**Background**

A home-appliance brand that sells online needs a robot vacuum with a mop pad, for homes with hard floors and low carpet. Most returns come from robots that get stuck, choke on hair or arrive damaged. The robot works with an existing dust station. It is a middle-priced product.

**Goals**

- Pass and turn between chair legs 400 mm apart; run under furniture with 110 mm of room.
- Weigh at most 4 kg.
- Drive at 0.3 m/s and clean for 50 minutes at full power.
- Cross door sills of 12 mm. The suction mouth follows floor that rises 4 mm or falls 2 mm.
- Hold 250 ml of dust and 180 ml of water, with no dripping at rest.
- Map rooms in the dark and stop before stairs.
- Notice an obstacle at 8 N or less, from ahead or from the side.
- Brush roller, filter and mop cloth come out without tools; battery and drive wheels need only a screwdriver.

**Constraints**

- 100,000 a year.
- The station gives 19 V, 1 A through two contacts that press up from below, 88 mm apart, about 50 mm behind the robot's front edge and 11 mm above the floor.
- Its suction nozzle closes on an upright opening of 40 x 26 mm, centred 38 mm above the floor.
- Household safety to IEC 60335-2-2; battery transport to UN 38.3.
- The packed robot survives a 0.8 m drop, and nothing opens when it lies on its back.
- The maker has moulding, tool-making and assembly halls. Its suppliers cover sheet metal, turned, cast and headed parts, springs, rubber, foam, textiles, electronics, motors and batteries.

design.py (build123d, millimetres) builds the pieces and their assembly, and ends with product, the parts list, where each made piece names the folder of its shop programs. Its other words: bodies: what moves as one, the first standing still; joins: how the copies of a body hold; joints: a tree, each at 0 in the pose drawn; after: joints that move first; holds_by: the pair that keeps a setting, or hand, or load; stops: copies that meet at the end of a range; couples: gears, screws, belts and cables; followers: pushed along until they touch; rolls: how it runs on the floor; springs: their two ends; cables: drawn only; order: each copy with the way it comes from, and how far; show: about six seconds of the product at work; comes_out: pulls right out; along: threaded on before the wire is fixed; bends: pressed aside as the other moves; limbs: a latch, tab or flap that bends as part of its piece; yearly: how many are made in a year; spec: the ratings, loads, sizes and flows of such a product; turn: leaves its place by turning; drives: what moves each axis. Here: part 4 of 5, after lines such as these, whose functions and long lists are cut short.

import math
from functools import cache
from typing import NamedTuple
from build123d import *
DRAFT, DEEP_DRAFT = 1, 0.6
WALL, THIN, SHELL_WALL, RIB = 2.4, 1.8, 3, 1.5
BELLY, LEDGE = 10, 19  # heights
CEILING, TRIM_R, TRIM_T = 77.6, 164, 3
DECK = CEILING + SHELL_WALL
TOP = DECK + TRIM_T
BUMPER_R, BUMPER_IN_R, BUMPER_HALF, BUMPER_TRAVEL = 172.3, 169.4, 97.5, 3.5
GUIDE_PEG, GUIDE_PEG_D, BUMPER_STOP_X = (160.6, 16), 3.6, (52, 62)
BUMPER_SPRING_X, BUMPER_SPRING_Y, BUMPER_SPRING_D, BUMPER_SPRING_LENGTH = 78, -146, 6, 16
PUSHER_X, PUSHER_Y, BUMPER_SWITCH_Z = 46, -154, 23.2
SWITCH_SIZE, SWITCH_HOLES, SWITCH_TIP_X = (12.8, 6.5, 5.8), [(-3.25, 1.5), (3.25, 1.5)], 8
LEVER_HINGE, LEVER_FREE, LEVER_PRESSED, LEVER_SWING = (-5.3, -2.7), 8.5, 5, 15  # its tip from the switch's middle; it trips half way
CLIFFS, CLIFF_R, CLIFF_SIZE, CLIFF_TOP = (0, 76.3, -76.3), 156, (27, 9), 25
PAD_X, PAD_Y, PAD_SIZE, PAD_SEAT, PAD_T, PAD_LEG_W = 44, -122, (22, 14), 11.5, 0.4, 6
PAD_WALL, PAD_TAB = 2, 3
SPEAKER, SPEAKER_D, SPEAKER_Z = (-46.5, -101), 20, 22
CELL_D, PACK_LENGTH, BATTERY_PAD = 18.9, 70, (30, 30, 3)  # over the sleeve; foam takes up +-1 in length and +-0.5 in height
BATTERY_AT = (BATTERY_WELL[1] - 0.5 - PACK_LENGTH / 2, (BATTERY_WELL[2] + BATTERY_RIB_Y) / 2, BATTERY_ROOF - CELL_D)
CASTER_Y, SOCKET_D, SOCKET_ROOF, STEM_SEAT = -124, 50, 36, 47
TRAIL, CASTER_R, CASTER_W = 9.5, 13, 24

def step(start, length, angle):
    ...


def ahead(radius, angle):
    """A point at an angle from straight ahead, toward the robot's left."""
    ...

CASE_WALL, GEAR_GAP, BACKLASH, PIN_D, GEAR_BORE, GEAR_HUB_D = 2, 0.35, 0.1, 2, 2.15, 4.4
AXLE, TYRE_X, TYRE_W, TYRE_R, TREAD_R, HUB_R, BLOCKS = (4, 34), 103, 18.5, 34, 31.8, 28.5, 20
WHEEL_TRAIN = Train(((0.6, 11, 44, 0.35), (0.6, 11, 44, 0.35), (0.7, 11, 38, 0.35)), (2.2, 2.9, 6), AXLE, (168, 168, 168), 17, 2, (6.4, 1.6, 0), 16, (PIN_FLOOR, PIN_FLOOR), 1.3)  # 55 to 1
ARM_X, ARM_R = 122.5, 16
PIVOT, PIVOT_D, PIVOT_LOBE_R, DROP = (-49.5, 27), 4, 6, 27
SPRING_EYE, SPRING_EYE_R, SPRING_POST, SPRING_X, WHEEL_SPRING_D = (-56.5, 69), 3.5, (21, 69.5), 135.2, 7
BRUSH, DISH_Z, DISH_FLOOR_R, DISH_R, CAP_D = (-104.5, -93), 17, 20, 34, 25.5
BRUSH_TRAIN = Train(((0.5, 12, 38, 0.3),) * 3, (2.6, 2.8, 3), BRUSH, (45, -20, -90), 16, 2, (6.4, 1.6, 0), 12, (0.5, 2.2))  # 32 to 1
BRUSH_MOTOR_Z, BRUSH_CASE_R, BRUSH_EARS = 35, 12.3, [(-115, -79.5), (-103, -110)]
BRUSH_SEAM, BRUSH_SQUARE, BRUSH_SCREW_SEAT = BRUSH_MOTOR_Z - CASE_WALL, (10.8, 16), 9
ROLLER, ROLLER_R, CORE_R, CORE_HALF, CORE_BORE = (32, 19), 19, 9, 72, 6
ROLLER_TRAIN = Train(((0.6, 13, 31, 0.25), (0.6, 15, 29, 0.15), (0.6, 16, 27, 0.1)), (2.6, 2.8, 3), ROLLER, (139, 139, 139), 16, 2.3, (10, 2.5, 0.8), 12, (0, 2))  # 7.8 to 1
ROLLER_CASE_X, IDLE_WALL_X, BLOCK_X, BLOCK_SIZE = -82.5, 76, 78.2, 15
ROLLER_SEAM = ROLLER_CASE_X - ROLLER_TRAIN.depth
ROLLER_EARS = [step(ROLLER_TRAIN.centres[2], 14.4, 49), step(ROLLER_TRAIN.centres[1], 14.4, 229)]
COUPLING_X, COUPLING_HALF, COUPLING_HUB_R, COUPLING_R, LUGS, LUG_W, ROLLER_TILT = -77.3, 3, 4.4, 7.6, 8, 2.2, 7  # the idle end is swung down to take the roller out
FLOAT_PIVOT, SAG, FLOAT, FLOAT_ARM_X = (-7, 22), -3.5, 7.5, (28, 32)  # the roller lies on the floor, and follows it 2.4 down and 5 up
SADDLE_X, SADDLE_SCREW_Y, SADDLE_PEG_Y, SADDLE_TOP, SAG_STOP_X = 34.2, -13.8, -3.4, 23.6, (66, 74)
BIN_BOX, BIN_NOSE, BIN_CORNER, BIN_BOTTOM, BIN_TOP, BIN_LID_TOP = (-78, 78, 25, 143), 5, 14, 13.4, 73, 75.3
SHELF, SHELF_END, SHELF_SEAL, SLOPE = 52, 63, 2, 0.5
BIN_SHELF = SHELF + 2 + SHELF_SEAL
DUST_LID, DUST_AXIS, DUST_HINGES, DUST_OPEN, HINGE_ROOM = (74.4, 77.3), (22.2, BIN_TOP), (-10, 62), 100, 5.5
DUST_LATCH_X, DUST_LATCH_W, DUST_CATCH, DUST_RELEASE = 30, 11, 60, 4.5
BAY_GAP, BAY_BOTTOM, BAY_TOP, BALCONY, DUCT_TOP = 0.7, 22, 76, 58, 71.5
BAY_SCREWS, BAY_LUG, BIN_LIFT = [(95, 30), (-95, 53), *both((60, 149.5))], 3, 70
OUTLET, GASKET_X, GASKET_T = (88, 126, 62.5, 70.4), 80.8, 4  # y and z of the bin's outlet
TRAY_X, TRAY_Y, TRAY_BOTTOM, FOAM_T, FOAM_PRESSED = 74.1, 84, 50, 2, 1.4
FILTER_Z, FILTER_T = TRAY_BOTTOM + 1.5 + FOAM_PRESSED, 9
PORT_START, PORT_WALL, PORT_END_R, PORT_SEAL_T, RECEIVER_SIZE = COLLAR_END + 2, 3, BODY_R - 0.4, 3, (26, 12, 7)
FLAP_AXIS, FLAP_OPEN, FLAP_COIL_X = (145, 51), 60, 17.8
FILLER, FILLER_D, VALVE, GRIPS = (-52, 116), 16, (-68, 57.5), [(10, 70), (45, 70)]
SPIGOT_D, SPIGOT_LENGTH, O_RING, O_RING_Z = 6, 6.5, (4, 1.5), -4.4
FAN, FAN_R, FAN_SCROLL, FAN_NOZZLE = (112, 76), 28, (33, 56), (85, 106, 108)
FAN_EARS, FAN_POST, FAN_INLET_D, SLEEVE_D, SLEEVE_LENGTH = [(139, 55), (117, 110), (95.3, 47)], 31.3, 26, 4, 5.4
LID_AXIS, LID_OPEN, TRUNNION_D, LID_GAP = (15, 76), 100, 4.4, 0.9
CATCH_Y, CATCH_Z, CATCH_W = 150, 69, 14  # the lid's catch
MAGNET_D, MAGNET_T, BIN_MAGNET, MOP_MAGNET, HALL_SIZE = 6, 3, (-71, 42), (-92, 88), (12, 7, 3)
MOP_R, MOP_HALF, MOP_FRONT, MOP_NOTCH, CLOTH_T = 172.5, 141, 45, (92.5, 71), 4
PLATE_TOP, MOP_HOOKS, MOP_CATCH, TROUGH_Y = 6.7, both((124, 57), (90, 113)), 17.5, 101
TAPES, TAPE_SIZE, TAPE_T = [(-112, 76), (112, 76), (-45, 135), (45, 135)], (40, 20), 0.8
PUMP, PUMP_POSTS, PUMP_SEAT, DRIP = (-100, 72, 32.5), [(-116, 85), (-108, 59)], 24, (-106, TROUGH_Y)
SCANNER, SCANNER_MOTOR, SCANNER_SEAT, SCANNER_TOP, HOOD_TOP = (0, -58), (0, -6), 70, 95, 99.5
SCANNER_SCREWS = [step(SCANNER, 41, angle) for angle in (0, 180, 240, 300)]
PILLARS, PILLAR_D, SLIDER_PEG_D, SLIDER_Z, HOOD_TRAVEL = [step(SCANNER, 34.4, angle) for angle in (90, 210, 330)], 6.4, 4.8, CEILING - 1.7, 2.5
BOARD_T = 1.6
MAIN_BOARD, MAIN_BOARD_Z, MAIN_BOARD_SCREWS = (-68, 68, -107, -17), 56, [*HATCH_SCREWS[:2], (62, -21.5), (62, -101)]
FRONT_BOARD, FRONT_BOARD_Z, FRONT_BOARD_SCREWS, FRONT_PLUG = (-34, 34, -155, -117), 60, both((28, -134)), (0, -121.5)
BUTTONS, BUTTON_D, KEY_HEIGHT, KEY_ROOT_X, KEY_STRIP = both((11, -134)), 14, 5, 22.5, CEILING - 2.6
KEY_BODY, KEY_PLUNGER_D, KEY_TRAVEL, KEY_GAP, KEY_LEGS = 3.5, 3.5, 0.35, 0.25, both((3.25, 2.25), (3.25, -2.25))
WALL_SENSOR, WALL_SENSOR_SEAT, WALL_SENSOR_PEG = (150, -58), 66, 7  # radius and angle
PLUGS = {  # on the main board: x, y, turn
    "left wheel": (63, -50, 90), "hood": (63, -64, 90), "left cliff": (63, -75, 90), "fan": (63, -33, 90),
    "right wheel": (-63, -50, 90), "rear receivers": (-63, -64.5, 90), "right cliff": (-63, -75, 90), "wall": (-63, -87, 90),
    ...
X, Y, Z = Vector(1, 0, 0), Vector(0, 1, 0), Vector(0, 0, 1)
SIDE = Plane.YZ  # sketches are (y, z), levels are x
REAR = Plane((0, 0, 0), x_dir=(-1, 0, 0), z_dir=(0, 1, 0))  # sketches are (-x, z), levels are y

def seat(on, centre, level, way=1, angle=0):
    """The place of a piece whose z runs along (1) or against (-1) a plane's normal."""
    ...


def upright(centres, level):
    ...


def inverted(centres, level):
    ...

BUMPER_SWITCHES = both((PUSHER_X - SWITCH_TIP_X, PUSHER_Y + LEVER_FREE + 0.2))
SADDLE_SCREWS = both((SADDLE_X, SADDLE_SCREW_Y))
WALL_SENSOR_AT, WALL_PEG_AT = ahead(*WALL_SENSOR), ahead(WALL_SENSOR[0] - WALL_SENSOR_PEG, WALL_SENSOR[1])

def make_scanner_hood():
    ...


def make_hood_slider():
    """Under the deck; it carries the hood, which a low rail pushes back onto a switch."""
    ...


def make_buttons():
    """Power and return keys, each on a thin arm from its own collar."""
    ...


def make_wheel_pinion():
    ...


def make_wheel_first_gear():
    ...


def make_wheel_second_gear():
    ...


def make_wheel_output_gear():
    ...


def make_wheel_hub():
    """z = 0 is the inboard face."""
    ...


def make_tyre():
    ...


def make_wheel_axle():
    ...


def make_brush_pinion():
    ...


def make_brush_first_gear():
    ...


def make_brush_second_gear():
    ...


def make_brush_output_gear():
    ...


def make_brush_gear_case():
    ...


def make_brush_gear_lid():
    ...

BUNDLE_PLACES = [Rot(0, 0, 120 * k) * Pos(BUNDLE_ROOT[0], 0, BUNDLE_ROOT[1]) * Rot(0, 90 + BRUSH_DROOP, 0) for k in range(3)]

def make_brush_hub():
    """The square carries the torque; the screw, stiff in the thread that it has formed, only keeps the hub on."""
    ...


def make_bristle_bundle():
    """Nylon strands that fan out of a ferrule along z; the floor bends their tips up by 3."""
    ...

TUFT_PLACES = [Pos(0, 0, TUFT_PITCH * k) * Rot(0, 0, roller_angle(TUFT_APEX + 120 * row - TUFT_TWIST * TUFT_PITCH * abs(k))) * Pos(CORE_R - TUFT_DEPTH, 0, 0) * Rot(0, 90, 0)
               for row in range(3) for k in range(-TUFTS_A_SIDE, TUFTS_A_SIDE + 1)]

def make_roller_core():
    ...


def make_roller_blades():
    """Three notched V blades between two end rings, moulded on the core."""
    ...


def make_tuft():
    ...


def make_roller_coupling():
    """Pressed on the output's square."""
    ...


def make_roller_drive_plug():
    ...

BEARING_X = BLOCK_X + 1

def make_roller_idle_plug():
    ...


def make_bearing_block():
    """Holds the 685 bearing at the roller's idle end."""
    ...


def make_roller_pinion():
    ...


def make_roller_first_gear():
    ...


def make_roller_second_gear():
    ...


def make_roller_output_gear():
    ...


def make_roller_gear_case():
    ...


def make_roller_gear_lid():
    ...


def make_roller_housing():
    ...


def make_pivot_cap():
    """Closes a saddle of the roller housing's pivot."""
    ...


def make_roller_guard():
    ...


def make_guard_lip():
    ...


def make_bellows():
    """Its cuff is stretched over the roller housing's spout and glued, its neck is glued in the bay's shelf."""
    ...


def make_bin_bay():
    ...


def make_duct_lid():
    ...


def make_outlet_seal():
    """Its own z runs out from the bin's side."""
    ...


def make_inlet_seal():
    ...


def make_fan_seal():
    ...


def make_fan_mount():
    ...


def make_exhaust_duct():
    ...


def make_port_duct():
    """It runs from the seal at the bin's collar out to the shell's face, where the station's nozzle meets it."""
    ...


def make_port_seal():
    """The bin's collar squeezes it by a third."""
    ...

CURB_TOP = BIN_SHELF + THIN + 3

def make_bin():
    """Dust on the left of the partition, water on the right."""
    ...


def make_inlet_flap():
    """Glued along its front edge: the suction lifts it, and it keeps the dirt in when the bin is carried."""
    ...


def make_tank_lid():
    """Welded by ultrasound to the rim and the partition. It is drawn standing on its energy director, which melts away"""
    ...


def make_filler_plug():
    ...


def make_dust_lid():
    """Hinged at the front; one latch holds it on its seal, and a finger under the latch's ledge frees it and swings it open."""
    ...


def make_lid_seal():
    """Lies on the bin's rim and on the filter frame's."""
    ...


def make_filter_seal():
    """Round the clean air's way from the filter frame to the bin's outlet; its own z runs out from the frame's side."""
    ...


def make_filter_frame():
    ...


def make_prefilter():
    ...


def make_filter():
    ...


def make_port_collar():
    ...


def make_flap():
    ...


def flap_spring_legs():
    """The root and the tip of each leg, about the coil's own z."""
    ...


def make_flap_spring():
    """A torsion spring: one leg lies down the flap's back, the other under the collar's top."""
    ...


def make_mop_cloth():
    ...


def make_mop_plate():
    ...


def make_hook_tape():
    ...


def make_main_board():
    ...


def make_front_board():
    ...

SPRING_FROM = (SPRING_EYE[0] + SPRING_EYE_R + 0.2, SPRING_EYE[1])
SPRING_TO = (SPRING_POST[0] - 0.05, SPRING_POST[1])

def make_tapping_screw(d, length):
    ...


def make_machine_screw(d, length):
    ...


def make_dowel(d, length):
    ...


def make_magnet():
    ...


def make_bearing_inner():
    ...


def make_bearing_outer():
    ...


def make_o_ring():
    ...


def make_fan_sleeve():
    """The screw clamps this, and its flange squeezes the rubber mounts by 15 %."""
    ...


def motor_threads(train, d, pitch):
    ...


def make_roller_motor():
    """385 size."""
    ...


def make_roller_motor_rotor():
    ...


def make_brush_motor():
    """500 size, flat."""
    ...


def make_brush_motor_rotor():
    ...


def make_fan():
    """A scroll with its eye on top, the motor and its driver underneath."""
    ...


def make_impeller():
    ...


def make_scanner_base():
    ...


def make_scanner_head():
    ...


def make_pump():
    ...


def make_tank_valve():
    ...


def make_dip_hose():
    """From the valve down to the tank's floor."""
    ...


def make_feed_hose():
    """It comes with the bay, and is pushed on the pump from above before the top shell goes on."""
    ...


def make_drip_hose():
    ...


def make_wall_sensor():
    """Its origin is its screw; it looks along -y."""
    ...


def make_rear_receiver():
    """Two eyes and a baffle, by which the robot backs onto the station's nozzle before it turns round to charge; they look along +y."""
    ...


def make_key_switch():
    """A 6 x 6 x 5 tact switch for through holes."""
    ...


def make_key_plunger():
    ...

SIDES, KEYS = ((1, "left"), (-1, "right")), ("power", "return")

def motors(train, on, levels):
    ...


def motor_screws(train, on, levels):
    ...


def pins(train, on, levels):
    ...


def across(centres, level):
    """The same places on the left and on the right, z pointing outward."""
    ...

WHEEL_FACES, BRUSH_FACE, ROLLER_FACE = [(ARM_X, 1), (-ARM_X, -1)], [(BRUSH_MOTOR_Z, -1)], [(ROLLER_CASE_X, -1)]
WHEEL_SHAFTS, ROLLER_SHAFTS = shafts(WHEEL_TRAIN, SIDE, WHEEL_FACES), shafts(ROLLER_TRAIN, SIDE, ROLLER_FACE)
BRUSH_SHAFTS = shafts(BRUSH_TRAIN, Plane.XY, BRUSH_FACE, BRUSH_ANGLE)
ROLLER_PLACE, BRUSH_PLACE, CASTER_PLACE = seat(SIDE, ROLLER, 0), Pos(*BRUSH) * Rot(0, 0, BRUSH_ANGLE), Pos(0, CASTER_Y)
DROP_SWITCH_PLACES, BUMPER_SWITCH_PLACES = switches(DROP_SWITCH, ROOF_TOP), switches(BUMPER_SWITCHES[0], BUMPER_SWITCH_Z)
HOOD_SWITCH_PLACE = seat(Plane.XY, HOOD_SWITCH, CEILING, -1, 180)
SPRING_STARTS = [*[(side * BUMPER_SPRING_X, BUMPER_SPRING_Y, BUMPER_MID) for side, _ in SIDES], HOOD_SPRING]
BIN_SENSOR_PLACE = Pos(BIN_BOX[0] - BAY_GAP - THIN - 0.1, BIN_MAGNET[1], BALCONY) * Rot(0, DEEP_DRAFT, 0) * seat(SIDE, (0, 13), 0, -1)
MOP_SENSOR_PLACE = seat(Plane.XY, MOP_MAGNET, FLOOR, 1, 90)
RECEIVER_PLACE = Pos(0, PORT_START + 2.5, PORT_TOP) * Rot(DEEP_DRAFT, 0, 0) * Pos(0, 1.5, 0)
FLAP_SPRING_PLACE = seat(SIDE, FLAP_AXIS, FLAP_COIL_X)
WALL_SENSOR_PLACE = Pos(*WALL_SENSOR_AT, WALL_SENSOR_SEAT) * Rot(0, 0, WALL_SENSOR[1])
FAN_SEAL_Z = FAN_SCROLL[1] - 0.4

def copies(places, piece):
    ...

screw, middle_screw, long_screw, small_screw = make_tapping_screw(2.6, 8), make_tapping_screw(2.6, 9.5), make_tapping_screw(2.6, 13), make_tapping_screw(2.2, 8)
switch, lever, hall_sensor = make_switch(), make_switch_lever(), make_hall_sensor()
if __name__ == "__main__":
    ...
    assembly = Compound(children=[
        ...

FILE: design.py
        *copies(WHEEL_SHAFTS[0], make_wheel_pinion()),  # Wheel pinion
        *copies(WHEEL_SHAFTS[1], make_wheel_first_gear()),  # Wheel first gear
        *copies(WHEEL_SHAFTS[2], make_wheel_second_gear()),  # Wheel second gear
        *copies(WHEEL_SHAFTS[3], make_wheel_output_gear()),  # Wheel output gear
        *copies(across([AXLE], TYRE_X), make_wheel_axle()),  # Wheel axle
        *copies(across([AXLE], TYRE_X), make_wheel_hub()),  # Wheel hub
        *copies(across([AXLE], TYRE_X), make_tyre()),  # Tyre
        make_brush_gear_case(),  # Brush gear case-1
        make_brush_gear_lid(),  # Brush gear lid-1
        *copies(upright(BRUSH_EARS, BRUSH_MOTOR_Z), long_screw),  # Brush case screw
        *copies(pins(BRUSH_TRAIN, Plane.XY, BRUSH_FACE), make_dowel(PIN_D, BRUSH_TRAIN.pin)),  # Brush gear pin
        *copies(motors(BRUSH_TRAIN, Plane.XY, BRUSH_FACE), make_brush_motor()),  # Brush motor
        *copies(motor_screws(BRUSH_TRAIN, Plane.XY, BRUSH_FACE), make_machine_screw(2, 4)),  # Brush motor screw
        *copies(BRUSH_SHAFTS[0], make_brush_motor_rotor()),  # Brush motor rotor
        *copies(BRUSH_SHAFTS[0], make_brush_pinion()),  # Brush pinion
        *copies(BRUSH_SHAFTS[1], make_brush_first_gear()),  # Brush first gear
        *copies(BRUSH_SHAFTS[2], make_brush_second_gear()),  # Brush second gear
        *copies(BRUSH_SHAFTS[3], make_brush_output_gear()),  # Brush output gear
        BRUSH_PLACE * make_brush_hub(),  # Brush hub-1
        *copies([BRUSH_PLACE * place for place in BUNDLE_PLACES], make_bristle_bundle()),  # Bristle bundle
        *copies(inverted([BRUSH], BRUSH_SCREW_SEAT), make_tapping_screw(2.2, 9.5)),  # Brush screw
        make_roller_housing(),  # Roller housing-1
        *copies(across([FLOAT_PIVOT], FLOAT_ARM_X[0] - 2), make_dowel(3, 12)),  # Roller pivot
        *copies(upright(SADDLE_SCREWS, SADDLE_TOP), make_pivot_cap()),  # Pivot cap
        *copies(upright(SADDLE_SCREWS, SADDLE_TOP + 2), screw),  # Pivot cap screw
        make_roller_gear_case(),  # Roller gear case-1
        make_roller_gear_lid(),  # Roller gear lid-1
        *copies([seat(SIDE, ear, ROLLER_SEAM - THIN, -1) for ear in ROLLER_EARS], make_tapping_screw(2.2, 19)),  # Roller case screw
        *copies(pins(ROLLER_TRAIN, SIDE, ROLLER_FACE), make_dowel(PIN_D, ROLLER_TRAIN.pin)),  # Roller gear pin
        *copies(motors(ROLLER_TRAIN, SIDE, ROLLER_FACE), make_roller_motor()),  # Roller motor
        *copies(motor_screws(ROLLER_TRAIN, SIDE, ROLLER_FACE), make_machine_screw(2.5, 6)),  # Roller motor screw
        *copies([place * Pos(0, 0, -ROLLER_TRAIN.boss[2]) for place in ROLLER_SHAFTS[0]], make_roller_motor_rotor()),  # Roller motor rotor
        *copies(ROLLER_SHAFTS[0], make_roller_pinion()),  # Roller pinion
        *copies(ROLLER_SHAFTS[1], make_roller_first_gear()),  # Roller first gear
        *copies(ROLLER_SHAFTS[2], make_roller_second_gear()),  # Roller second gear
        *copies(ROLLER_SHAFTS[3], make_roller_output_gear()),  # Roller output gear
        seat(SIDE, ROLLER, COUPLING_X, -1) * make_roller_coupling(),  # Roller coupling-1
        ROLLER_PLACE * make_roller_core(),  # Roller core-1
        ROLLER_PLACE * make_roller_blades(),  # Roller blades-1
        *copies([ROLLER_PLACE * place for place in TUFT_PLACES], make_tuft()),  # Tuft
        seat(SIDE, ROLLER, -CORE_HALF, -1) * make_roller_drive_plug(),  # Roller drive plug-1
        seat(SIDE, ROLLER, CORE_HALF) * make_roller_idle_plug(),  # Roller idle plug-1
        seat(SIDE, ROLLER, BEARING_X) * make_bearing_inner(),  # Roller bearing inner-1
        seat(SIDE, ROLLER, BEARING_X) * make_bearing_outer(),  # Roller bearing outer-1
        seat(SIDE, ROLLER, BLOCK_X) * make_bearing_block(),  # Bearing block-1
        make_roller_guard(),  # Roller guard-1
        make_guard_lip(),  # Guard lip-1
        make_bellows(),  # Bellows-1
        make_bin_bay(),  # Bin bay-1
        *copies(upright(BAY_SCREWS, BALCONY + BAY_LUG), middle_screw),  # Bay screw
        make_duct_lid(),  # Duct lid-1
        seat(SIDE, (0, 0), GASKET_X - GASKET_T) * make_outlet_seal(),  # Outlet seal-1
        Pos(0, 0, SHELF + 2) * make_inlet_seal(),  # Inlet seal-1
        make_port_duct(),  # Port duct-1
        seat(REAR, (0, 0), PORT_START - PORT_SEAL_T) * make_port_seal(),  # Port seal-1
        RECEIVER_PLACE * make_rear_receiver(),  # Rear receiver-1
        BIN_SENSOR_PLACE * hall_sensor,  # Bin sensor-1
        MOP_SENSOR_PLACE * hall_sensor,  # Mop sensor-1
        *copies([Pos(*BIN_MAGNET, BIN_LID_TOP - MAGNET_T), Pos(*MOP_MAGNET, PLATE_TOP)], make_magnet()),  # Magnet
        make_fan(),  # Fan-1
        Pos(*FAN) * make_impeller(),  # Impeller-1
        *copies(upright(FAN_EARS, FAN_SCROLL[0] - 2) + upright(FAN_EARS, FAN_SCROLL[0] + 2), make_fan_mount()),  # Fan mount
        *copies(upright(FAN_EARS, FAN_POST), make_fan_sleeve()),  # Fan sleeve
        *copies(upright(FAN_EARS, FAN_POST + SLEEVE_LENGTH + 0.6), long_screw),  # Fan screw
        Pos(*FAN, FAN_SEAL_Z) * make_fan_seal(),  # Fan seal-1
        make_exhaust_duct(),  # Exhaust duct-1
        make_bin(),  # Bin-1
        Pos(0, 0, CURB_TOP) * make_inlet_flap(),  # Inlet flap-1
        make_tank_lid(),  # Tank lid-1
        Pos(*FILLER, BIN_LID_TOP) * make_filler_plug(),  # Filler plug-1
        Pos(*VALVE, BIN_SHELF) * make_tank_valve(),  # Tank valve-1
        Pos(*VALVE, BIN_SHELF + O_RING_Z) * make_o_ring(),  # O-ring-1
        make_dip_hose(),  # Dip hose-1
        make_feed_hose(),  # Feed hose-1
        make_drip_hose(),  # Drip hose-1
        make_dust_lid(),  # Dust lid-1
        *copies([seat(SIDE, DUST_AXIS, x - 4) for x in DUST_HINGES], make_dowel(PIN_D, 8)),  # Dust lid pin
        Pos(0, 0, DUST_LID[0] - FOAM_T) * make_lid_seal(),  # Lid seal-1
        make_filter_frame(),  # Filter frame-1
        Pos(TRAY_X, 0, BIN_TOP) * Rot(0, DEEP_DRAFT, 0) * seat(SIDE, (0, -BIN_TOP), 0) * make_filter_seal(),  # Filter seal-1
        Pos(0, 0, TRAY_BOTTOM + 1.5) * make_prefilter(),  # Prefilter-1
        Pos(0, 0, FILTER_Z) * make_filter(),  # Filter-1
        make_port_collar(),  # Port collar-1
        make_flap(),  # Flap-1
        FLAP_SPRING_PLACE * make_flap_spring(),  # Flap spring-1
        make_pump(),  # Pump-1
        *copies(upright(PUMP_POSTS, PUMP_SEAT + 2), screw),  # Pump screw
        make_mop_plate(),  # Mop plate-1
        *copies(upright(TAPES, CLOTH_T), make_hook_tape()),  # Hook tape
        make_mop_cloth(),  # Mop cloth-1
        make_scanner_base(),  # Scanner base-1
        Pos(*SCANNER) * make_scanner_head(),  # Scanner head-1
        *copies(inverted(SCANNER_SCREWS, SCANNER_SEAT - 2), screw),  # Scanner screw
        make_scanner_hood(),  # Scanner hood-1
        make_hood_slider(),  # Hood slider-1
        *copies(inverted(PILLARS, SLIDER_Z), long_screw),  # Hood screw
        HOOD_SWITCH_PLACE * switch,  # Hood switch-1
        HOOD_SWITCH_PLACE * lever,  # Hood switch lever-1
        make_buttons(),  # Buttons-1
        Pos(0, 0, FRONT_BOARD_Z) * make_front_board(),  # Front board-1
        *copies(upright(BUTTONS, FRONT_BOARD_Z + BOARD_T), make_key_switch()),  # Key switch
        *copies(upright(BUTTONS, FRONT_BOARD_Z + BOARD_T), make_key_plunger()),  # Key plunger
        *copies(inverted(FRONT_BOARD_SCREWS, FRONT_BOARD_Z), screw),  # Front board screw
        Pos(0, 0, MAIN_BOARD_Z) * make_main_board(),  # Main board-1
        *copies(upright(MAIN_BOARD_SCREWS, MAIN_BOARD_Z + BOARD_T), screw),  # Main board screw
        WALL_SENSOR_PLACE * make_wall_sensor(),  # Wall sensor-1
        *copies(inverted([WALL_SENSOR_AT], WALL_SENSOR_SEAT - 2), screw),  # Wall sensor screw
    ])


# ---------------------------------------------------------------- product

UP, DOWN, LEFT, RIGHT, FORE, AFT = [0, 0, 1], [0, 0, -1], [1, 0, 0], [-1, 0, 0], [0, -1, 0], [0, 1, 0]
BLACK, GLOSS, GREY, WHITE, SMOKE = "#2e2e30 plastic", "#141416 plastic", "#4a4a4d plastic", "#eeeae0 plastic", "#8d9ba6 plastic"
POM = "acetal (POM)"
TUFTS = len(TUFT_PLACES)


def made(material, finish, *names, **words):
    return {name: {"folder": name.lower().replace(" ", "_"), "material": material, "finish": finish, **words} for name in names}


def standard(size, *names, **words):
    return {name: {"bought": size, **words} for name in names}


def unit(size, finish, material, grams, *names, **words):
    return standard(size, *names, finish=finish, material=material, grams=grams, **words)


def each(name, count, first=1):
    return [f"{name}-{k}" for k in range(first, first + count)]


def share(name, count, k):
    """The k-th side's copies of a piece."""
    return each(name, count, count * (k - 1) + 1)


def put(what, way=None, travel=40):
    return {"put": what.split(", ") if isinstance(what, str) else what, **({"from": way, "travel": travel} if way else {})}


def group(name, *steps):
    return {"group": name, "steps": list(steps)}


def hinge(name, on, at, axis, **words):
    return {"name": name, "type": "hinge", "on": on, "moves": name, "at": list(at), "axis": axis, **words}


def direction(place):
    return list(Plane(place).z_dir)


def gear_train(train, prefix, k, output, on, point, axis):
    """The bodies, joints and meshes between an output and its motor."""
    names = [f"{output} rotor", f"{output} first gear", f"{output} second gear", output]
    gears = [f"{prefix} {gear}-{k}" for gear in ("pinion", "first gear", "second gear", "output gear")]
    return {
        "bodies": {names[0]: [f"{prefix} motor rotor-{k}", gears[0]], names[1]: [gears[1]], names[2]: [gears[2]]},
        "joints": [hinge(name, on, point(centre), axis) for name, centre in zip(names[::-1], train.centres[::-1])],
        "couples": [{"follows": names[i], "drive": names[i + 1], "ratio": -train.stages[i][2] / train.stages[i][1], "between": gears[i:i + 2]} for i in (2, 1, 0)],
    }


# Teeth, pins and journals get a PTFE-filled synthetic grease for plastics, NLGI 2, before each gear case is shut
TRAINS = [*[gear_train(WHEEL_TRAIN, "Wheel", k, f"{name} wheel", f"{name} arm", lambda c, side=side: (side * (ARM_X + 8), *c), LEFT) for k, (side, name) in enumerate(SIDES, 1)],
          gear_train(BRUSH_TRAIN, "Brush", 1, "side brush", "frame", lambda c: (*c, BRUSH_MOTOR_Z - 7), UP),
          gear_train(ROLLER_TRAIN, "Roller", 1, "roller", "roller housing", lambda c: (ROLLER_CASE_X - 7, *c), LEFT)]

# The microswitches: name, lever, what presses it, and its place
LEVERS = [lever for k, (_, name) in enumerate(SIDES, 1) for lever in (
    (f"{name} bumper switch", f"Bumper switch lever-{k}", "Bumper-1", BUMPER_SWITCH_PLACES[k - 1]),
    (f"{name} drop switch", f"Drop switch lever-{k}", f"{name.capitalize()} arm case-1", DROP_SWITCH_PLACES[k - 1]))]
LEVERS += [("hood switch", "Hood switch lever-1", "Hood slider-1", HOOD_SWITCH_PLACE)]


def wheel_module(k, side, name):
    out, inward, own = [side, 0, 0], [-side, 0, 0], name.capitalize()
    return [
        group(f"{name} arm lid", put(f"{own} arm lid-1"), put(f"Outer bush-{k}", inward, 10)),
        group(f"{name} wheel", put(f"Wheel hub-{k}"), put(f"Tyre-{k}", inward, 25)),
        group(f"{name} axle", put(f"Wheel axle-{k}"), put(f"Wheel output gear-{k}", out, 15)),
        group(f"{name} wheel module", put(f"{own} arm case-1"), put(f"Inner bush-{k}", out, 20), put(share("Wheel gear pin", 2, k), out, 20),
              put(f"Wheel motor-{k}, Wheel motor rotor-{k}", inward, 12), put(share("Wheel motor screw", 2, k), out, 20),
              *[put(f"Wheel {gear}-{k}", out, 20) for gear in ("pinion", "first gear", "second gear")], put(f"@{name} axle", out, 35),
              put(f"@{name} arm lid", out, 15), put(share("Arm screw", 3, k), out, 12), put(f"@{name} wheel", inward, 45),
              put(f"{own} wheel cover-1", DOWN, 40), put(f"{own} wheel housing-1", UP, 60), put(f"Arm pivot-{k}", out, 30), put(share("Housing screw", 2, k), UP, 50),
              put(f"Drop switch-{k}, Drop switch lever-{k}", UP, 20), put(f"Wheel spring-{k}", UP, 20)),
    ]


def cable(d, colours, *corners, on="frame", to=None, loose=0):
    """Wires side by side along a run with rounded corners; its end is fast to the body `to`, and its last `loose` corners move with that."""
    points, count = [Vector(corner) for corner in corners], len(colours)
    ring = (d / 2 + 0.03) / math.sin(math.pi / count) if count > 1 else 0
    ways = [(b - a).normalized() for a, b in zip(points, points[1:])]
    side = ways[0].cross(Y).normalized()
    marks = [(points[0], ways[0], side)]
    for corner, before, after in zip(points[1:], ways, ways[1:]):
        reach = (3.2 * d + ring) * math.tan(math.radians(before.get_angle(after) / 2))
        marks.append((corner - before * reach, before, side))
        side = side.rotate(Axis((0, 0, 0), before.cross(after)), before.get_angle(after))
        marks.append((corner + after * reach, after, side))
    marks.append((points[-1], ways[-1], side))
    bodies = [on] * (len(marks) - 1 - 2 * loose) + [to or on] * (1 + 2 * loose)
    return [{"d": d, "finish": f"{colour} plastic",
             "through": [[body, [round(v, 2) for v in point + side.rotate(Axis((0, 0, 0), way), 360 * k / count) * ring], [round(v, 3) for v in way]] for body, (point, way, side) in zip(bodies, marks)]}
            for k, colour in enumerate(colours)]


def lead(plug, d, colours, *corners, rise=71.5, aside=0, **words):
    """From a plug of the main board."""
    x, y, turn = PLUGS[plug]
    pin = step((x, y), aside, turn)
    return cable(d, colours, (*pin, PLUG_TOP), (*pin, rise), *corners, **words)


def spot(place, *point):
    return (place * Pos(*point)).position


POWER, CONTACT = ["red", "black"], ["yellow", "black"]
SENSOR, SERIAL = POWER + ["white"], POWER + ["white", "blue"]
PLUG_TOP, SWITCH_Z = MAIN_BOARD_Z + BOARD_T + 6, BUMPER_SWITCH_Z + SWITCH_SIZE[2] / 2
PUMP_Z, CLIFF_PLUG_Z, PAD_TAB_Z = PUMP[2], LEDGE + 10, PAD_SEAT + PAD_WALL + PAD_T
WHEEL_SOCKET = spot(motors(WHEEL_TRAIN, SIDE, WHEEL_FACES)[0], 8, 0, -37.5)
ROLLER_TAGS = [spot(motors(ROLLER_TRAIN, SIDE, ROLLER_FACE)[0], 0, y, -42) for y in (-10.5, 10.5)]
BRUSH_TAGS = [spot(motors(BRUSH_TRAIN, Plane.XY, BRUSH_FACE)[0], 8, y, -22) for y in (8, -8)]
CLIFF_X, CLIFF_Y = ahead(CLIFF_R, CLIFFS[1])
DROP_TAGS, HOOD_TAGS = ([spot(place, x, 4.9, SWITCH_SIZE[2] / 2) for x in (-5, 0)] for place in (DROP_SWITCH_PLACES[0], HOOD_SWITCH_PLACE))
ENCODER_X, BIN_TAG, RECEIVER_TAG = ARM_X - 33.2, spot(BIN_SENSOR_PLACE, 0, 0, HALL_SIZE[2]), spot(RECEIVER_PLACE, -RECEIVER_SIZE[0] / 2, 4, RECEIVER_SIZE[2] / 2)
MOP_TAG = spot(MOP_SENSOR_PLACE, -HALL_SIZE[0] / 2, 0, HALL_SIZE[2] / 2)

# Rails: the pack gives 14.4 V, 3 A, and 8 A for a moment, on AWG 18 wires behind a slow 7 A fuse and a latching power switch; off, the robot takes 40 uA.
# A step-down converter makes 5 V, 2 A from the pack or from the station, and a regulator 3.3 V, 0.6 A from that.
# The station's 19 V, 1 A comes in by the pads to a BQ24610, which by itself charges at 0.9 A to 16.8 V, watches the thermistor and wakes a flat pack.
# There is no stop button: a drop switch turns the drivers off, and the power key the whole robot.
#   wheel motors, two-channel encoders   14.4 V, limited to 1.5 A   a DRV8870 bridge each               7 wires each, "left wheel", "right wheel"
#   two drop switches                    3.3 V                      inputs with pull-ups                2 wires each, to the wheel's socket
#   roller motor                         14.4 V, 1 A, 3 A fuse      MOSFET with shunt                   2 wires, "roller"
#   side brush motor                     14.4 V, 0.15 A, 1 A fuse   MOSFET with shunt                   2 wires, "side brush"
#   fan                                  14.4 V, 1.7 A, 3 A fuse    its own driver, PWM, tacho          4 wires, "fan"
#   pump                                 5 V, 0.2 A                 MOSFET                              2 wires, "pump"
#   scanner                              5 V, 0.4 A                 its own driver, serial line         4 wires, "scanner"
#   speaker                              5 V, 0.3 A                 PAM8302 amplifier                   2 wires, "speaker"
#   three cliff sensors, wall sensor     3.3 V                      analogue inputs                     3 wires each
#   two bumper switches, hood switch     3.3 V                      inputs with pull-ups                2 wires each
#   Hall sensors for bin and mop         3.3 V                      inputs; they bar the fan and pump   3 wires each, "bin", "mop"
#   rear station receivers               3.3 V                      inputs                              4 wires, "rear receivers"
#   keys, lamp, front station receivers  3.3 V                      front board                         7 wires
# The leads to the wheel modules, the top shell and the pack hang in loops, so that these come off before their plugs are pulled.
HARNESS = [
    *[run for side, name in SIDES for x, y, z in [WHEEL_SOCKET] for run in (
        lead(f"{name} wheel", 1, SERIAL + ["green", "yellow", "grey"], *[(side * 74, v, w) for v, w in ((-36, 72), (-36, 30), (-70, 30), (-70, z), (y, z))], (side * x, y, z), rise=72, to=f"{name} arm", loose=1),
        *[cable(0.9, [colour], (side * ENCODER_X, pad_y, 53), (side * 83, pad_y, 53), (side * 83, run_y, tag.Z), (side * tag.X, run_y, tag.Z), (side * tag.X, tag.Y, tag.Z), on=f"{name} arm", to="frame", loose=2)
          for colour, tag, pad_y, run_y in zip(CONTACT, DROP_TAGS, (-44, -42), (-24.5, -23))],
        lead(f"{name} cliff", 0.9, SENSOR, (side * 100, -73, 71.5), (side * 137, -69, 68), (side * 150, -50, 68), (side * CLIFF_X, CLIFF_Y, 68), (side * CLIFF_X, CLIFF_Y, CLIFF_PLUG_Z)))],
    *[lead(f"{name} bumper", 0.9, [colour], (side * 40 + 2 * k, -124, 71.5), (side * 40 + 2 * k, -124, SWITCH_Z), (x + 5 * k, y + 11, SWITCH_Z), (x + 5 * k, y + 4.9, SWITCH_Z), aside=2 * k - 1)
      for (side, name), (x, y) in zip(SIDES, BUMPER_SWITCHES) for k, colour in enumerate(CONTACT)],
    lead("front cliff", 0.9, SENSOR, (30, -110, 71.5), (30, -110, 35.5), (30, -150, 35.5), (0, -CLIFF_R, 35.5), (0, -CLIFF_R, CLIFF_PLUG_Z)),
    lead("wall", 0.9, SENSOR, (-104, -82, 71.5), (-104, -82, 44), spot(WALL_SENSOR_PLACE, 7, 8, -22), spot(WALL_SENSOR_PLACE, 7, 8, -5), spot(WALL_SENSOR_PLACE, 7, -4.5, -5)),
    *[lead("side brush", 1, [colour], (tag.X, tag.Y, 71.5 - 2 * k), tag, rise=71.5 - 2 * k, aside=1 - 2 * k) for k, (colour, tag) in enumerate(zip(POWER, BRUSH_TAGS))],
    *[lead("roller", 1.4, [colour], (-47 + aside, -10, z), (x, tag.Y, z), (x, tag.Y, tag.Z), tag, rise=z, aside=aside, to="roller housing", loose=1)
      for colour, tag, x, z, aside in zip(POWER, ROLLER_TAGS, (-27, -22), (72, 70), (-1, 1))],
    lead("fan", 1.4, SERIAL, (76, -14, 72), (93, 14, 72), (94, 51, 68), (130, 52, 64), (143, 68, 62), (143, 68, FAN_SCROLL[0] - 8.8), (FAN[0] + 13, 68, FAN_SCROLL[0] - 8.8), rise=72),
    *[lead("pump", 1, [colour], (-70, -8, z), (-93, 14, z), (-93, 56, z), (PUMP[0] - 40, y, z - 4), (PUMP[0] - 40, y, PUMP_Z + 1), rise=z, aside=aside)
      for colour, y, z, aside in zip(POWER, (PUMP[1] - 5, PUMP[1] + 5), (68, 70), (1, -1))],
    lead("scanner", 0.9, SERIAL, (52, -10, 71.5), (52, -10, 34), (40, -10, 34), (40, -10, 69), (21.2, -27.5, 69)),
    *[lead("hood", 0.9, [colour], (x, -45, 71.5), (x, -5, 71.5), (x, -5, z), (tag.X, -5, z), (tag.X, -5, tag.Z), tag, aside=aside)
      for colour, tag, x, z, aside in zip(CONTACT, HOOD_TAGS, (56, 58), (36, 34), (1, -1))],
    lead("bin", 0.9, SENSOR, (-45, -6, 67.5), (-89, 8, 66), (-89, BIN_TAG.Y, BIN_TAG.Z), BIN_TAG, rise=67.5),
    lead("mop", 0.9, SENSOR, (-40, 0, 67.5), (-89, 12, 63), (-89, 62, 64), (-96, 74, 64), (-96, 74, MOP_TAG.Z), MOP_TAG, rise=67.5),
    lead("rear receivers", 0.9, SERIAL, *[(x, y, 73.3) for x, y in ((-97, -55), (-97, 120), (-72.6, 147), (-48, 157.6), (-28, RECEIVER_TAG.Y))], (-28, RECEIVER_TAG.Y, RECEIVER_TAG.Z), RECEIVER_TAG, rise=73.3),
    *[lead("speaker", 0.9, [colour], (way - 50, -115.5, 71.5), (way - 50, -115.5, 40), (x + 4 * way, y, 40), (x + 4 * way, y, SPEAKER_Z + 5), aside=way)
      for x, y in [SPEAKER] for colour, way in zip(POWER, (-1, 1))],
    lead("pads", 1.4, ["red"], (-29, -112, 71.5), (-29, -112, 46), (9 - PAD_X, PAD_Y, 34), (9 - PAD_X, PAD_Y, PAD_TAB_Z), aside=-1),
    lead("pads", 1.4, ["black"], (-24, -112, 71.5), (-24, -112, 44), (PAD_X - 9, -115, 44), (PAD_X - 9, PAD_Y, 32), (PAD_X - 9, PAD_Y, PAD_TAB_Z), aside=1),
    lead("front board", 0.7, POWER + ["white"] * 5, (12, -112, 73.5), (12, -112, 50), (-12, -112, 50), (-12, -112, 73.5), (*FRONT_PLUG, 73.5), (*FRONT_PLUG, FRONT_BOARD_Z + BOARD_T + 6), rise=73.5),
    *[cable(2, SENSOR, (x, y, MAIN_BOARD_Z - 11), (x, y, 18), (x - 37, y, 18), (x - 37, y, z), (x - 17, y, z), (x - 17, BATTERY_AT[1] + CELL_D, z))
      for x, y, _ in [PLUGS["battery"]] for z in [BATTERY_AT[2] + CELL_D / 2]],
]

product = {
    "name": "Robot vacuum and mop",
    "yearly": 100000,
    "pieces": {
        **made("PC-ABS", BLACK, "Chassis", "Top shell", "Bumper"),
        **made("ABS", BLACK, "Battery hatch", "Left wheel cover", "Right wheel cover", "Blank cap", "Bumper strip", "Left wheel housing", "Right wheel housing",
               "Left arm case", "Right arm case", "Left arm lid", "Right arm lid", "Wheel hub", "Roller housing",
               "Bin bay", "Duct lid", "Port duct", "Exhaust duct", "Mop plate"),
        **made("PC", GLOSS, "Trim plate", "Lid", "Scanner hood", "Bumper window"),  # the window is of a grade that is clear to infrared
        **made("ABS", "#242426 plastic", "Roller guard", "Brush hub"),
        **made("ABS", GREY, "Roller core", "Roller drive plug", "Roller idle plug", "Filter frame", "Flap"),
        **made("ABS", "clear", "Buttons"),  # of a frosted grade, so that the lamp between them lights both keys
        **made("ABS", SMOKE, "Bin", "Tank lid", "Dust lid", "Port collar"),
        **made("PC", "#3c3c40 plastic", "Cliff window"),
        **made(POM, WHITE, "Wheel pinion", "Wheel second gear", "Brush first gear", "Brush output gear", "Roller first gear", "Roller output gear", "Bearing block", "Pivot cap", "Hood slider"),
        **made("PA6", "#ddd2b0 plastic", "Wheel first gear", "Wheel output gear", "Brush pinion", "Brush second gear", "Roller pinion", "Roller second gear", "Roller coupling"),
        **made(POM, "#1e1e20 plastic", "Caster body"),
        **made("PA6", "#262628 plastic", "Caster roller", "Brush gear case", "Brush gear lid", "Roller gear case", "Roller gear lid"),
        **made("TPE", "#202022 rubber", "Tyre"),
        **made("TPE", "#3a3a3c rubber", "Roller blades"),
        **made("rubber EPDM", "black rubber", "Guard lip", "Fan mount", "Inlet flap"),
        **made("TPE", "black rubber", "Bellows"),  # SEBS of 25 Shore A; cuff and neck get a polyolefin primer before they are glued
        **made("silicone", "#55585c rubber", "Filler plug"),
        **made("foam", "#303030 foam", "Inlet seal", "Lid seal", "Filter seal", "Outlet seal", "Fan seal", "Port seal", "Prefilter", "Battery pad"),
        **made("fabric", "#b0b0b0 fabric", "Mop cloth"),
        **made("brass C260", "#5c5e62 nickel", "Charging pad", set=True),
        **made("cold-heading steel C10C", "zinc steel", "Wheel axle", "Caster stem"),
        **made("mild steel S235", "zinc steel", "Front weight"),
        **made("spring steel", "steel", "Wheel spring", "Bumper spring"),
        **made("stainless spring steel 301", "steel", "Flap spring", flexible=True),
        **made("FR4", "green", "Main board", "Front board"),
        **standard("TAPPING 2.9x13", "Shell screw", finish="blackened steel"),
        **standard("TAPPING 2.6x8", "Hatch screw", "Cover screw", finish="blackened steel"),
        **standard("TAPPING 2.6x8", "Pivot cap screw", "Housing screw", "Pump screw", "Scanner screw", "Front board screw", "Main board screw", "Wall sensor screw"),
        **standard("TAPPING 2.6x9.5", "Bay screw"),
        **standard("TAPPING 2.6x13", "Brush case screw", "Fan screw", "Hood screw"),
        **standard("TAPPING 2.9x25", "Weight screw"),
        **standard("TAPPING 2.2x8", "Strip screw"),
        **standard("TAPPING 2.2x8", "Arm screw", finish="blackened steel"),
        **standard("TAPPING 2.2x9.5", "Brush screw", finish="blackened steel"),
        **standard("TAPPING 2.2x19", "Roller case screw"),
        **standard("ISO7045 M3x5", "Wheel motor screw"),  # all motor screws have a thread-locking patch
        **standard("ISO7045 M2.5x6", "Roller motor screw"),
        **standard("ISO7045 M2x4", "Brush motor screw"),
        **standard("ISO2338 2x16", "Wheel gear pin"),
        **standard("ISO2338 2x12", "Brush gear pin", "Roller gear pin"),
        **standard("ISO2338 4x26", "Arm pivot"),
        **standard("MAGNET 6x3", "Magnet"),
        **standard("ORING 4x1.5", "O-ring"),
        **standard("BEARING 685", "Roller bearing inner", "Roller bearing outer"),
        **unit("ISO 8745 half-grooved pin 3 x 12", "zinc steel", "steel", 0.66, "Roller pivot"),  # its grooves are not drawn
        **unit("pin 3 x 32, knurled at one end", "zinc steel", "steel", 1.77, "Caster axle"),  # its knurl is not drawn

        **unit("pin 2 x 8, knurled at one end", "zinc steel", "steel", 0.2, "Dust lid pin"),  # its knurl, 2.15 x 1.8, bites in the outer cheek and is not drawn
        **unit("wire grip ring 5 x 0.5", "steel", "spring steel", 0.02, "Grip ring", flexible=True),
        **unit("flanged spacer sleeve 2.9 x 4 x 6", "zinc steel", "steel", 0.45, "Fan sleeve"),
        **unit("oiled sintered bronze flanged bush 5 x 8 x 4", "bronze", "sintered bronze", 1, "Inner bush"),
        **unit("oiled sintered bronze bush 4 x 7 x 3", "bronze", "sintered bronze", 0.5, "Outer bush"),
        **unit("370 DC motor 12 V 3 W with two-channel Hall encoder", "zinc steel", "steel", 38, "Wheel motor", threads=motor_threads(WHEEL_TRAIN, 3, 0.5)),
        **unit("370 DC motor 12 V 3 W with two-channel Hall encoder", "blackened steel", "steel", 20, "Wheel motor rotor"),
        **unit("385 DC motor 14.4 V 14 W", "zinc steel", "steel", 52, "Roller motor", threads=motor_threads(ROLLER_TRAIN, 2.5, 0.45)),
        **unit("385 DC motor 14.4 V 14 W", "steel", "steel", 28, "Roller motor rotor"),
        **unit("500 flat DC motor 12 V 1.5 W", "zinc steel", "steel", 30, "Brush motor", threads=motor_threads(BRUSH_TRAIN, 2, 0.4)),
        **unit("500 flat DC motor 12 V 1.5 W", "steel", "steel", 15, "Brush motor rotor"),
        **unit("brushless fan motor with blower and driver 14.4 V 25 W 2700 Pa", "#1c1c1e plastic", "PBT-GF30", 135, "Fan"),
        **unit("brushless fan motor with blower and driver 14.4 V 25 W 2700 Pa", "#c9ccd0 plastic", "PBT-GF30", 35, "Impeller"),
        **unit("360 degree laser scanner with motor and belt 5 V 2 W", "#1c1c1e plastic", "PC", 120, "Scanner base"),
        **unit("360 degree laser scanner with motor and belt 5 V 2 W", "#565a60 plastic", "PC", 60, "Scanner head"),
        **unit("lithium-ion battery pack 4S1P 18650 14.4 V 3200 mAh with protection board and thermistor", "#2a62b8 plastic", "PVC", 220, "Battery"),
        **unit("diaphragm water pump with motor 5 V 1 W", WHITE, POM, 22, "Pump"),
        **unit("tank outlet check valve 6 mm, opening at 3 kPa", "#3b7fc4 plastic", "ABS", 1, "Tank valve"),
        **unit("silicone hose 4 x 6", "#dfe6e8 rubber", "silicone", 1, "Dip hose", "Feed hose", "Drip hose"),
        **unit("pleated H12 filter cassette", "white", "PP", 12, "Filter"),
        **unit("speaker 20 mm 8 ohm 1 W", "blackened steel", "steel", 4, "Speaker"),
        **unit("infrared cliff sensor 3.3 V", GLOSS, "PC", 2, "Cliff sensor"),
        **unit("infrared wall sensor 3.3 V", GLOSS, "PC", 3, "Wall sensor"),
        **unit("twin infrared receiver 38 kHz 3.3 V", GLOSS, "PC", 3, "Rear receiver"),
        **unit("Hall sensor 3.3 V 3 mT", GLOSS, "PBT-GF30", 0.5, "Bin sensor", "Mop sensor"),
        **unit("lever microswitch 12.8 x 5.8 30 V 0.1 A", GLOSS, "PBT-GF30", 0.7, "Bumper switch", "Drop switch", "Hood switch"),
        **unit("lever microswitch 12.8 x 5.8 30 V 0.1 A", "steel", "stainless spring steel 301", 0.1, "Bumper switch lever", "Drop switch lever", "Hood switch lever"),
        **unit("tact switch 6 x 6 x 5 24 V 50 mA", GLOSS, "PBT-GF30", 0.25, "Key switch"),
        **unit("tact switch 6 x 6 x 5 24 V 50 mA", GLOSS, "PBT-GF30", 0.05, "Key plunger"),
        **unit("nylon bristle bundle 2.6 x 54", "#161616 plastic", "PA6", 0.3, "Bristle bundle", flexible=True),
        **unit("nylon bristle tuft 2.5 x 14.7", "#38383a plastic", "PA6", 0.06, "Tuft", flexible=True),
        **unit("hook and loop tape 40 x 20", "black fabric", "fabric", 0.5, "Hook tape"),
    },
    "bodies": {
        "frame": ["Chassis-1"],
        "bumper": ["Bumper-1", "Bumper window-1", "Bumper strip-1", *each("Strip screw", 8)],
        "caster": ["Caster body-1", "Caster stem-1", "Grip ring-1", "Caster axle-1"],
        "caster roller": ["Caster roller-1"],
        **{f"{name} arm": [f"{name.capitalize()} arm case-1", f"{name.capitalize()} arm lid-1", f"Inner bush-{k}", f"Outer bush-{k}", f"Wheel motor-{k}",
                           *share("Arm screw", 3, k), *share("Wheel gear pin", 2, k), *share("Wheel motor screw", 2, k)] for k, (_, name) in enumerate(SIDES, 1)},
        **{f"{name} wheel": [f"Wheel hub-{k}", f"Tyre-{k}", f"Wheel axle-{k}", f"Wheel output gear-{k}"] for k, (_, name) in enumerate(SIDES, 1)},
        "side brush": ["Brush output gear-1", "Brush hub-1", "Brush screw-1", *each("Bristle bundle", 3)],
        "roller housing": ["Roller housing-1", "Roller guard-1", "Guard lip-1", "Roller gear case-1", "Roller gear lid-1", "Roller motor-1", "Bearing block-1", "Roller bearing outer-1",
                           *each("Roller pivot", 2), *each("Roller case screw", 2), *each("Roller gear pin", 2), *each("Roller motor screw", 2)],
        "roller": ["Roller core-1", "Roller blades-1", "Roller drive plug-1", "Roller idle plug-1", "Roller bearing inner-1", "Roller output gear-1", "Roller coupling-1", *each("Tuft", TUFTS)],
        **{name: pieces for train in TRAINS for name, pieces in train["bodies"].items()},
        "fan": ["Impeller-1"],
        "scanner": ["Scanner head-1"],
        "hood": ["Scanner hood-1", "Hood slider-1", *each("Hood screw", 3)],
        "lid": ["Lid-1"],
        "bin": ["Bin-1", "Inlet flap-1", "Tank lid-1", "Magnet-1", "Filler plug-1", "Tank valve-1", "O-ring-1", "Dip hose-1", *each("Dust lid pin", 2),
                "Filter frame-1", "Filter seal-1", "Prefilter-1", "Filter-1", "Port collar-1", "Flap spring-1"],
        "dust lid": ["Dust lid-1", "Lid seal-1"],
        "flap": ["Flap-1"],
        **{f"{key} switch": [f"Key plunger-{k}"] for k, key in enumerate(KEYS, 1)},
        **{name: [lever] for name, lever, *_ in LEVERS},
    },
    "joins": [
        ["Blank cap-1", "Chassis-1", "glue"], ["Speaker-1", "Chassis-1", "glue"], ["Buttons-1", "Top shell-1", "glue"], ["Trim plate-1", "Top shell-1", "glue"],
        *[[window, "Chassis-1", "glue"] for window in each("Cliff window", 3)],
        *[[sensor, window, "glue"] for sensor, window in zip(each("Cliff sensor", 3), each("Cliff window", 3))],
        *[[contact, "Chassis-1", "stake"] for contact in each("Charging pad", 2)],  # by two tabs that are folded over
        *[[switch, "Chassis-1", "glue"] for switch in each("Bumper switch", 2)],
        *[[switch, "Front board-1", "solder"] for switch in each("Key switch", 2)],
        ["Bumper window-1", "Bumper-1", "weld"], ["Caster stem-1", "Caster body-1", "press"], ["Caster axle-1", "Caster body-1", "press"],
        *[join for k, (_, name) in enumerate(SIDES, 1) for own in [name.capitalize()] for join in (
            [f"Inner bush-{k}", f"{own} arm case-1", "press"], [f"Outer bush-{k}", f"{own} arm lid-1", "press"], *[[pin, f"{own} arm case-1", "press"] for pin in share("Wheel gear pin", 2, k)],
            [f"Wheel pinion-{k}", f"Wheel motor rotor-{k}", "press"], [f"Wheel output gear-{k}", f"Wheel axle-{k}", "press"], [f"Wheel hub-{k}", f"Wheel axle-{k}", "press"],
            [f"Tyre-{k}", f"Wheel hub-{k}", "overmould"], [f"Arm pivot-{k}", f"{own} wheel cover-1", "press"], [f"Drop switch-{k}", f"{own} wheel housing-1", "glue"])],
        *[[pin, f"{drive} gear case-1", "press"] for drive in ("Brush", "Roller") for pin in each(f"{drive} gear pin", 2)],
        *[[f"{drive} pinion-1", f"{drive} motor rotor-1", "press"] for drive in ("Brush", "Roller")],
        *[[bundle, "Brush hub-1", "press"] for bundle in each("Bristle bundle", 3)],  # each is anchored by a wire staple
        *[[tuft, "Roller core-1", "press"] for tuft in each("Tuft", TUFTS)],  # each is anchored by a wire staple
        ["Roller coupling-1", "Roller output gear-1", "press"], ["Roller blades-1", "Roller core-1", "overmould"], ["Roller drive plug-1", "Roller core-1", "weld"], ["Roller idle plug-1", "Roller core-1", "weld"],
        ["Roller bearing inner-1", "Roller idle plug-1", "press"], ["Roller bearing outer-1", "Bearing block-1", "press"],
        *[[pin, "Roller housing-1", "press"] for pin in each("Roller pivot", 2)],
        ["Roller guard-1", "Roller housing-1", "snap"], ["Guard lip-1", "Roller guard-1", "glue"],
        ["Duct lid-1", "Bin bay-1", "weld"], *[[piece, "Bin bay-1", "glue"] for piece in ("Inlet seal-1", "Outlet seal-1", "Port duct-1", "Bellows-1", "Bin sensor-1")],
        ["Port seal-1", "Port duct-1", "glue"], ["Rear receiver-1", "Port duct-1", "glue"], ["Fan seal-1", "Fan-1", "glue"], ["Exhaust duct-1", "Fan-1", "glue"],
        *[[foam, base, "glue"] for foam, base in zip(each("Battery pad", 3), ("Battery hatch-1", "Battery hatch-1", "Battery-1"))],
        ["Hood switch-1", "Top shell-1", "glue"], ["Mop sensor-1", "Chassis-1", "glue"],
        ["Magnet-1", "Tank lid-1", "glue"], ["Magnet-2", "Mop plate-1", "glue"], ["Inlet flap-1", "Bin-1", "glue"], *[[pin, "Bin-1", "press"] for pin in each("Dust lid pin", 2)],
        ["Tank lid-1", "Bin-1", "weld"], ["Port collar-1", "Bin-1", "weld"], ["Tank valve-1", "Bin-1", "glue"], ["Filler plug-1", "Tank lid-1", "press"],
        *[[f"{name} hose-1", nipple, "press"] for name, nipple in (("Dip", "Tank valve-1"), ("Feed", "Bin bay-1"), ("Feed", "Pump-1"), ("Drip", "Pump-1"), ("Drip", "Chassis-1"))],
        ["Lid seal-1", "Dust lid-1", "glue"], ["Filter seal-1", "Filter frame-1", "glue"], ["Mop plate-1", "Chassis-1", "snap"],
        *[join for tape in each("Hook tape", len(TAPES)) for join in ([tape, "Mop plate-1", "glue"], [tape, "Mop cloth-1", "sew"])],  # the cloth clings to the hooks and is pulled off to be washed
    ],
    "joints": [
        *[hinge(f"{name} arm", "frame", (side * (ARM_X + 8), *PIVOT), RIGHT, range=[0, DROP], lifted=True) for side, name in SIDES],
        hinge("caster", "frame", (0, CASTER_Y, SOCKET_ROOF), UP),
        hinge("caster roller", "caster", (0, CASTER_Y + TRAIL, CASTER_R), LEFT),
        hinge("roller housing", "frame", (0, *FLOAT_PIVOT), LEFT, range=[SAG, FLOAT], holds_by="load", lifted=True),  # it sags only where the floor falls away
        *[joint for train in TRAINS for joint in train["joints"]],
        hinge("fan", "frame", (*FAN, FAN_SCROLL[0]), UP),
        hinge("scanner", "frame", (*SCANNER, SCANNER_SEAT), UP),
        {"name": "bumper", "type": "slide", "on": "frame", "moves": "bumper", "at": [0, GUIDE_PEG[1], LEDGE], "axis": AFT, "range": [0, BUMPER_TRAVEL]},  # a knock on a flank also shifts it aside, up the flanks of its pegs' windows
        {"name": "hood", "type": "slide", "on": "frame", "moves": "hood", "at": [*SCANNER, DECK], "axis": AFT, "range": [0, HOOD_TRAVEL]},
        hinge("lid", "frame", (0, *LID_AXIS), LEFT, range=[0, LID_OPEN], holds_by="hand"),
        {"name": "bin", "type": "slide", "on": "frame", "moves": "bin", "at": [0, 90, BIN_BOTTOM], "axis": UP, "range": [0, BIN_LIFT], "comes_out": True, "after": {"lid": LID_OPEN}, "holds_by": "hand"},
        hinge("dust lid", "bin", (sum(DUST_HINGES) / 2, *DUST_AXIS), LEFT, range=[0, DUST_OPEN], after={"lid": LID_OPEN, "bin": BIN_LIFT, "dust latch": DUST_RELEASE}, holds_by="hand"),
        hinge("flap", "bin", (0, *FLAP_AXIS), LEFT, range=[0, FLAP_OPEN], holds_by="load"),
        *[{"name": f"{key} switch", "type": "slide", "on": "frame", "moves": f"{key} switch", "at": [x, y, FRONT_BOARD_Z + BOARD_T + KEY_BODY], "axis": DOWN, "range": [0, KEY_TRAVEL]}
          for key, (x, y) in zip(KEYS, BUTTONS)],
        *[hinge(name, "frame", spot(place, *LEVER_HINGE, SWITCH_SIZE[2] / 2), direction(place), range=[0, LEVER_SWING]) for name, _, _, place in LEVERS],
    ],
    "followers": [
        *[{"joint": f"{key} switch", "between": [f"Key plunger-{k}", f"{key} key"], "toward": -1} for k, key in enumerate(KEYS, 1)],
        *[{"joint": name, "between": [lever, presser], "toward": -1} for name, lever, presser, *_ in LEVERS],
        {"joint": "lid catch", "between": ["lid catch", "Bin bay-1"], "toward": -1},
    ],
    "stops": [
        *[stop for _, name in SIDES for own in [name.capitalize()] for stop in (
            {"joint": f"{name} arm", "at": 0, "between": [f"{own} arm case-1", f"{own} wheel housing-1"]}, {"joint": f"{name} arm", "at": DROP, "between": [f"{own} arm case-1", f"{own} wheel cover-1"]})],
        {"joint": "roller housing", "at": SAG, "between": ["Roller housing-1", "Chassis-1"]}, {"joint": "roller housing", "at": FLOAT, "between": ["Roller housing-1", "Bin bay-1"]},
        {"joint": "bumper", "at": 0, "between": ["Bumper strip-1", "Chassis-1"]}, {"joint": "bumper", "at": BUMPER_TRAVEL, "between": ["Bumper-1", "Chassis-1"]},
        {"joint": "lid", "at": 0, "between": ["Lid-1", "Bin bay-1"]}, {"joint": "lid", "at": LID_OPEN, "between": ["Lid-1", "Top shell-1"]},
        *[{"joint": "hood", "at": end, "between": ["Hood slider-1", "Top shell-1"]} for end in (0, HOOD_TRAVEL)],
        {"joint": "bin", "at": 0, "between": ["Bin-1", "Chassis-1"]}, {"joint": "dust lid", "at": DUST_OPEN, "between": ["Dust lid-1", "Bin-1"]},
        {"joint": "flap", "at": 0, "between": ["Flap-1", "Bin-1"]}, {"joint": "flap", "at": FLAP_OPEN, "between": ["Flap-1", "Port collar-1"]},
    ],
    "couples": [couple for train in TRAINS for couple in train["couples"]],
    "drives": [  # motor torque x ratio x 0.9 a stage
        *[{"joint": f"{name} wheel", "by": [f"Wheel motor-{k}", f"Wheel motor rotor-{k}"], "rated": 0.22, "peak": 0.95, "speed": 510} for k, (_, name) in enumerate(SIDES, 1)],
        {"joint": "side brush", "by": ["Brush motor-1", "Brush motor rotor-1"], "rated": 0.035, "peak": 0.14, "speed": 960},
        {"joint": "roller", "by": ["Roller motor-1", "Roller motor rotor-1"], "rated": 0.06, "peak": 0.2, "speed": 7800},
        {"joint": "fan", "by": ["Fan-1", "Impeller-1"], "rated": 0.009, "peak": 0.018, "speed": 120000},
        {"joint": "scanner", "by": ["Scanner base-1", "Scanner head-1"], "rated": 0.002, "peak": 0.008, "speed": 1980},
    ],
    "rolls": {"along": FORE, "wheels": [["left wheel", "Tyre-1"], ["right wheel", "Tyre-2"], ["caster roller", "Caster roller-1"]]},
    "springs": [
        *[{"copy": f"Wheel spring-{k}", "from": [f"{name} arm", [side * SPRING_X, *SPRING_FROM]], "to": ["frame", [side * SPRING_X, *SPRING_TO]]} for k, (side, name) in enumerate(SIDES, 1)],
        *[{"copy": f"Bumper spring-{k}", "from": [body, [x, y, z]], "to": ["frame", [x, y + BUMPER_SPRING_LENGTH, z]]} for k, (body, (x, y, z)) in enumerate(zip(("bumper", "bumper", "hood"), SPRING_STARTS), 1)],
        {"copy": "Flap spring-1", **{end: [body, list((FLAP_SPRING_PLACE * Pos(tip)).position)] for end, body, (_, tip) in zip(("from", "to"), ("flap", "bin"), flap_spring_legs())}},
    ],
    "bends": [["Bellows-1", "Roller housing-1"]],  # the glued cuff goes with the spout, and the fold bends
    "limbs": [
        *[{"name": f"{key} key", "of": "Buttons-1", "box": [[min(side, side * KEY_ROOT_X), y - 9, FRONT_BOARD_Z], [max(side, side * KEY_ROOT_X), y + 9, TOP + 1]],
           "at": [side * KEY_ROOT_X, y, KEY_STRIP + 0.5], "axis": [0, -side, 0], "range": [0, 2.5]} for key, side, (_, y) in zip(KEYS, (1, -1), BUTTONS)],
        {"name": "lid catch", "of": "Lid-1", "box": [[-CATCH_W / 2 - 0.5, CATCH_Y - 2, CATCH_Z - 5], [CATCH_W / 2 + 0.5, CATCH_Y + 3, TOP - TRIM_T - 0.2]],
         "at": [0, CATCH_Y - 0.6, TOP - TRIM_T - 0.2], "axis": RIGHT, "range": [0, 5.5]},
        {"name": "dust latch", "of": "Dust lid-1", "box": [[DUST_LATCH_X - DUST_LATCH_W, BIN_BOX[3] + 0.5, DUST_CATCH - 4], [DUST_LATCH_X + DUST_LATCH_W, BIN_BOX[3] + 7, DUST_LID[0] - 0.2]],
         "at": [DUST_LATCH_X, BIN_BOX[3] + 2.5, DUST_LID[0] - 0.2], "axis": LEFT, "range": [0, DUST_RELEASE]},
    ],
    "cables": [wire for run in HARNESS for wire in run],
    "order": [
        *[task for k, (side, name) in enumerate(SIDES, 1) for task in wheel_module(k, side, name)],
        group("caster", put("Caster body-1"), put("Caster stem-1", DOWN), put("Caster roller-1", DOWN), put("Caster axle-1", LEFT, 45), put("Grip ring-1", UP, 10)),
        group("brush motor", put("Brush gear lid-1"), put("Brush motor-1, Brush motor rotor-1", UP, 15), put(each("Brush motor screw", 2), DOWN, 10), put("Brush pinion-1", DOWN, 10)),
        group("brush drive", put("Brush gear case-1"), put(each("Brush gear pin", 2), UP, 20), *[put(f"Brush {gear} gear-1", UP, 30) for gear in ("output", "second", "first")], put("@brush motor", UP, 15)),
        group("side brush", put("Brush hub-1"), *[put(name, direction(BRUSH_PLACE * place), 15) for name, place in zip(each("Bristle bundle", 3), BUNDLE_PLACES)]),
        group("roller", put("Roller core-1"), put("Roller blades-1", LEFT, 150), *[put(name, direction(ROLLER_PLACE * place), 18) for name, place in zip(each("Tuft", TUFTS), TUFT_PLACES)],
              put("Roller drive plug-1", RIGHT, 10), put("Roller idle plug-1", LEFT, 10), put("Roller bearing inner-1, Roller bearing outer-1", LEFT, 10), put("Bearing block-1", LEFT, 12)),
        group("roller drive", put("Roller gear case-1"), put(each("Roller gear pin", 2), RIGHT, 20), put("Roller motor-1, Roller motor rotor-1", LEFT, 12), put(each("Roller motor screw", 2), RIGHT, 20),
              *[put(f"Roller {gear}-1", RIGHT, 25) for gear in ("pinion", "first gear", "second gear", "output gear")], put("Roller gear lid-1", RIGHT, 10)),
        group("roller unit", put("Roller housing-1"), put("Roller pivot-1", LEFT, 15), put("Roller pivot-2", RIGHT, 15), put("@roller drive", RIGHT, 50), put(each("Roller case screw", 2), RIGHT, 25),
              put("Roller coupling-1", LEFT, 12), put("Bellows-1", UP, 10)),
        group("guard", put("Roller guard-1"), put("Guard lip-1", DOWN, 10)),
        group("fan", put("Fan-1, Impeller-1"), put("Fan seal-1", UP, 10), put("Exhaust duct-1", AFT, 10)),
        group("flap", put("Flap-1"), put("Flap spring-1", LEFT, 12)),
        group("valve", put("Tank valve-1"), put("Dip hose-1", AFT, 10)),
        group("pump", put("Pump-1"), put("Drip hose-1", AFT, 10)),
        group("filter", put("Filter frame-1"), put("Filter seal-1", LEFT, 10), put("Prefilter-1", UP, 30), put("Filter-1", UP, 30)),
        group("dust lid", put("Dust lid-1"), put("Lid seal-1", DOWN, 20)),
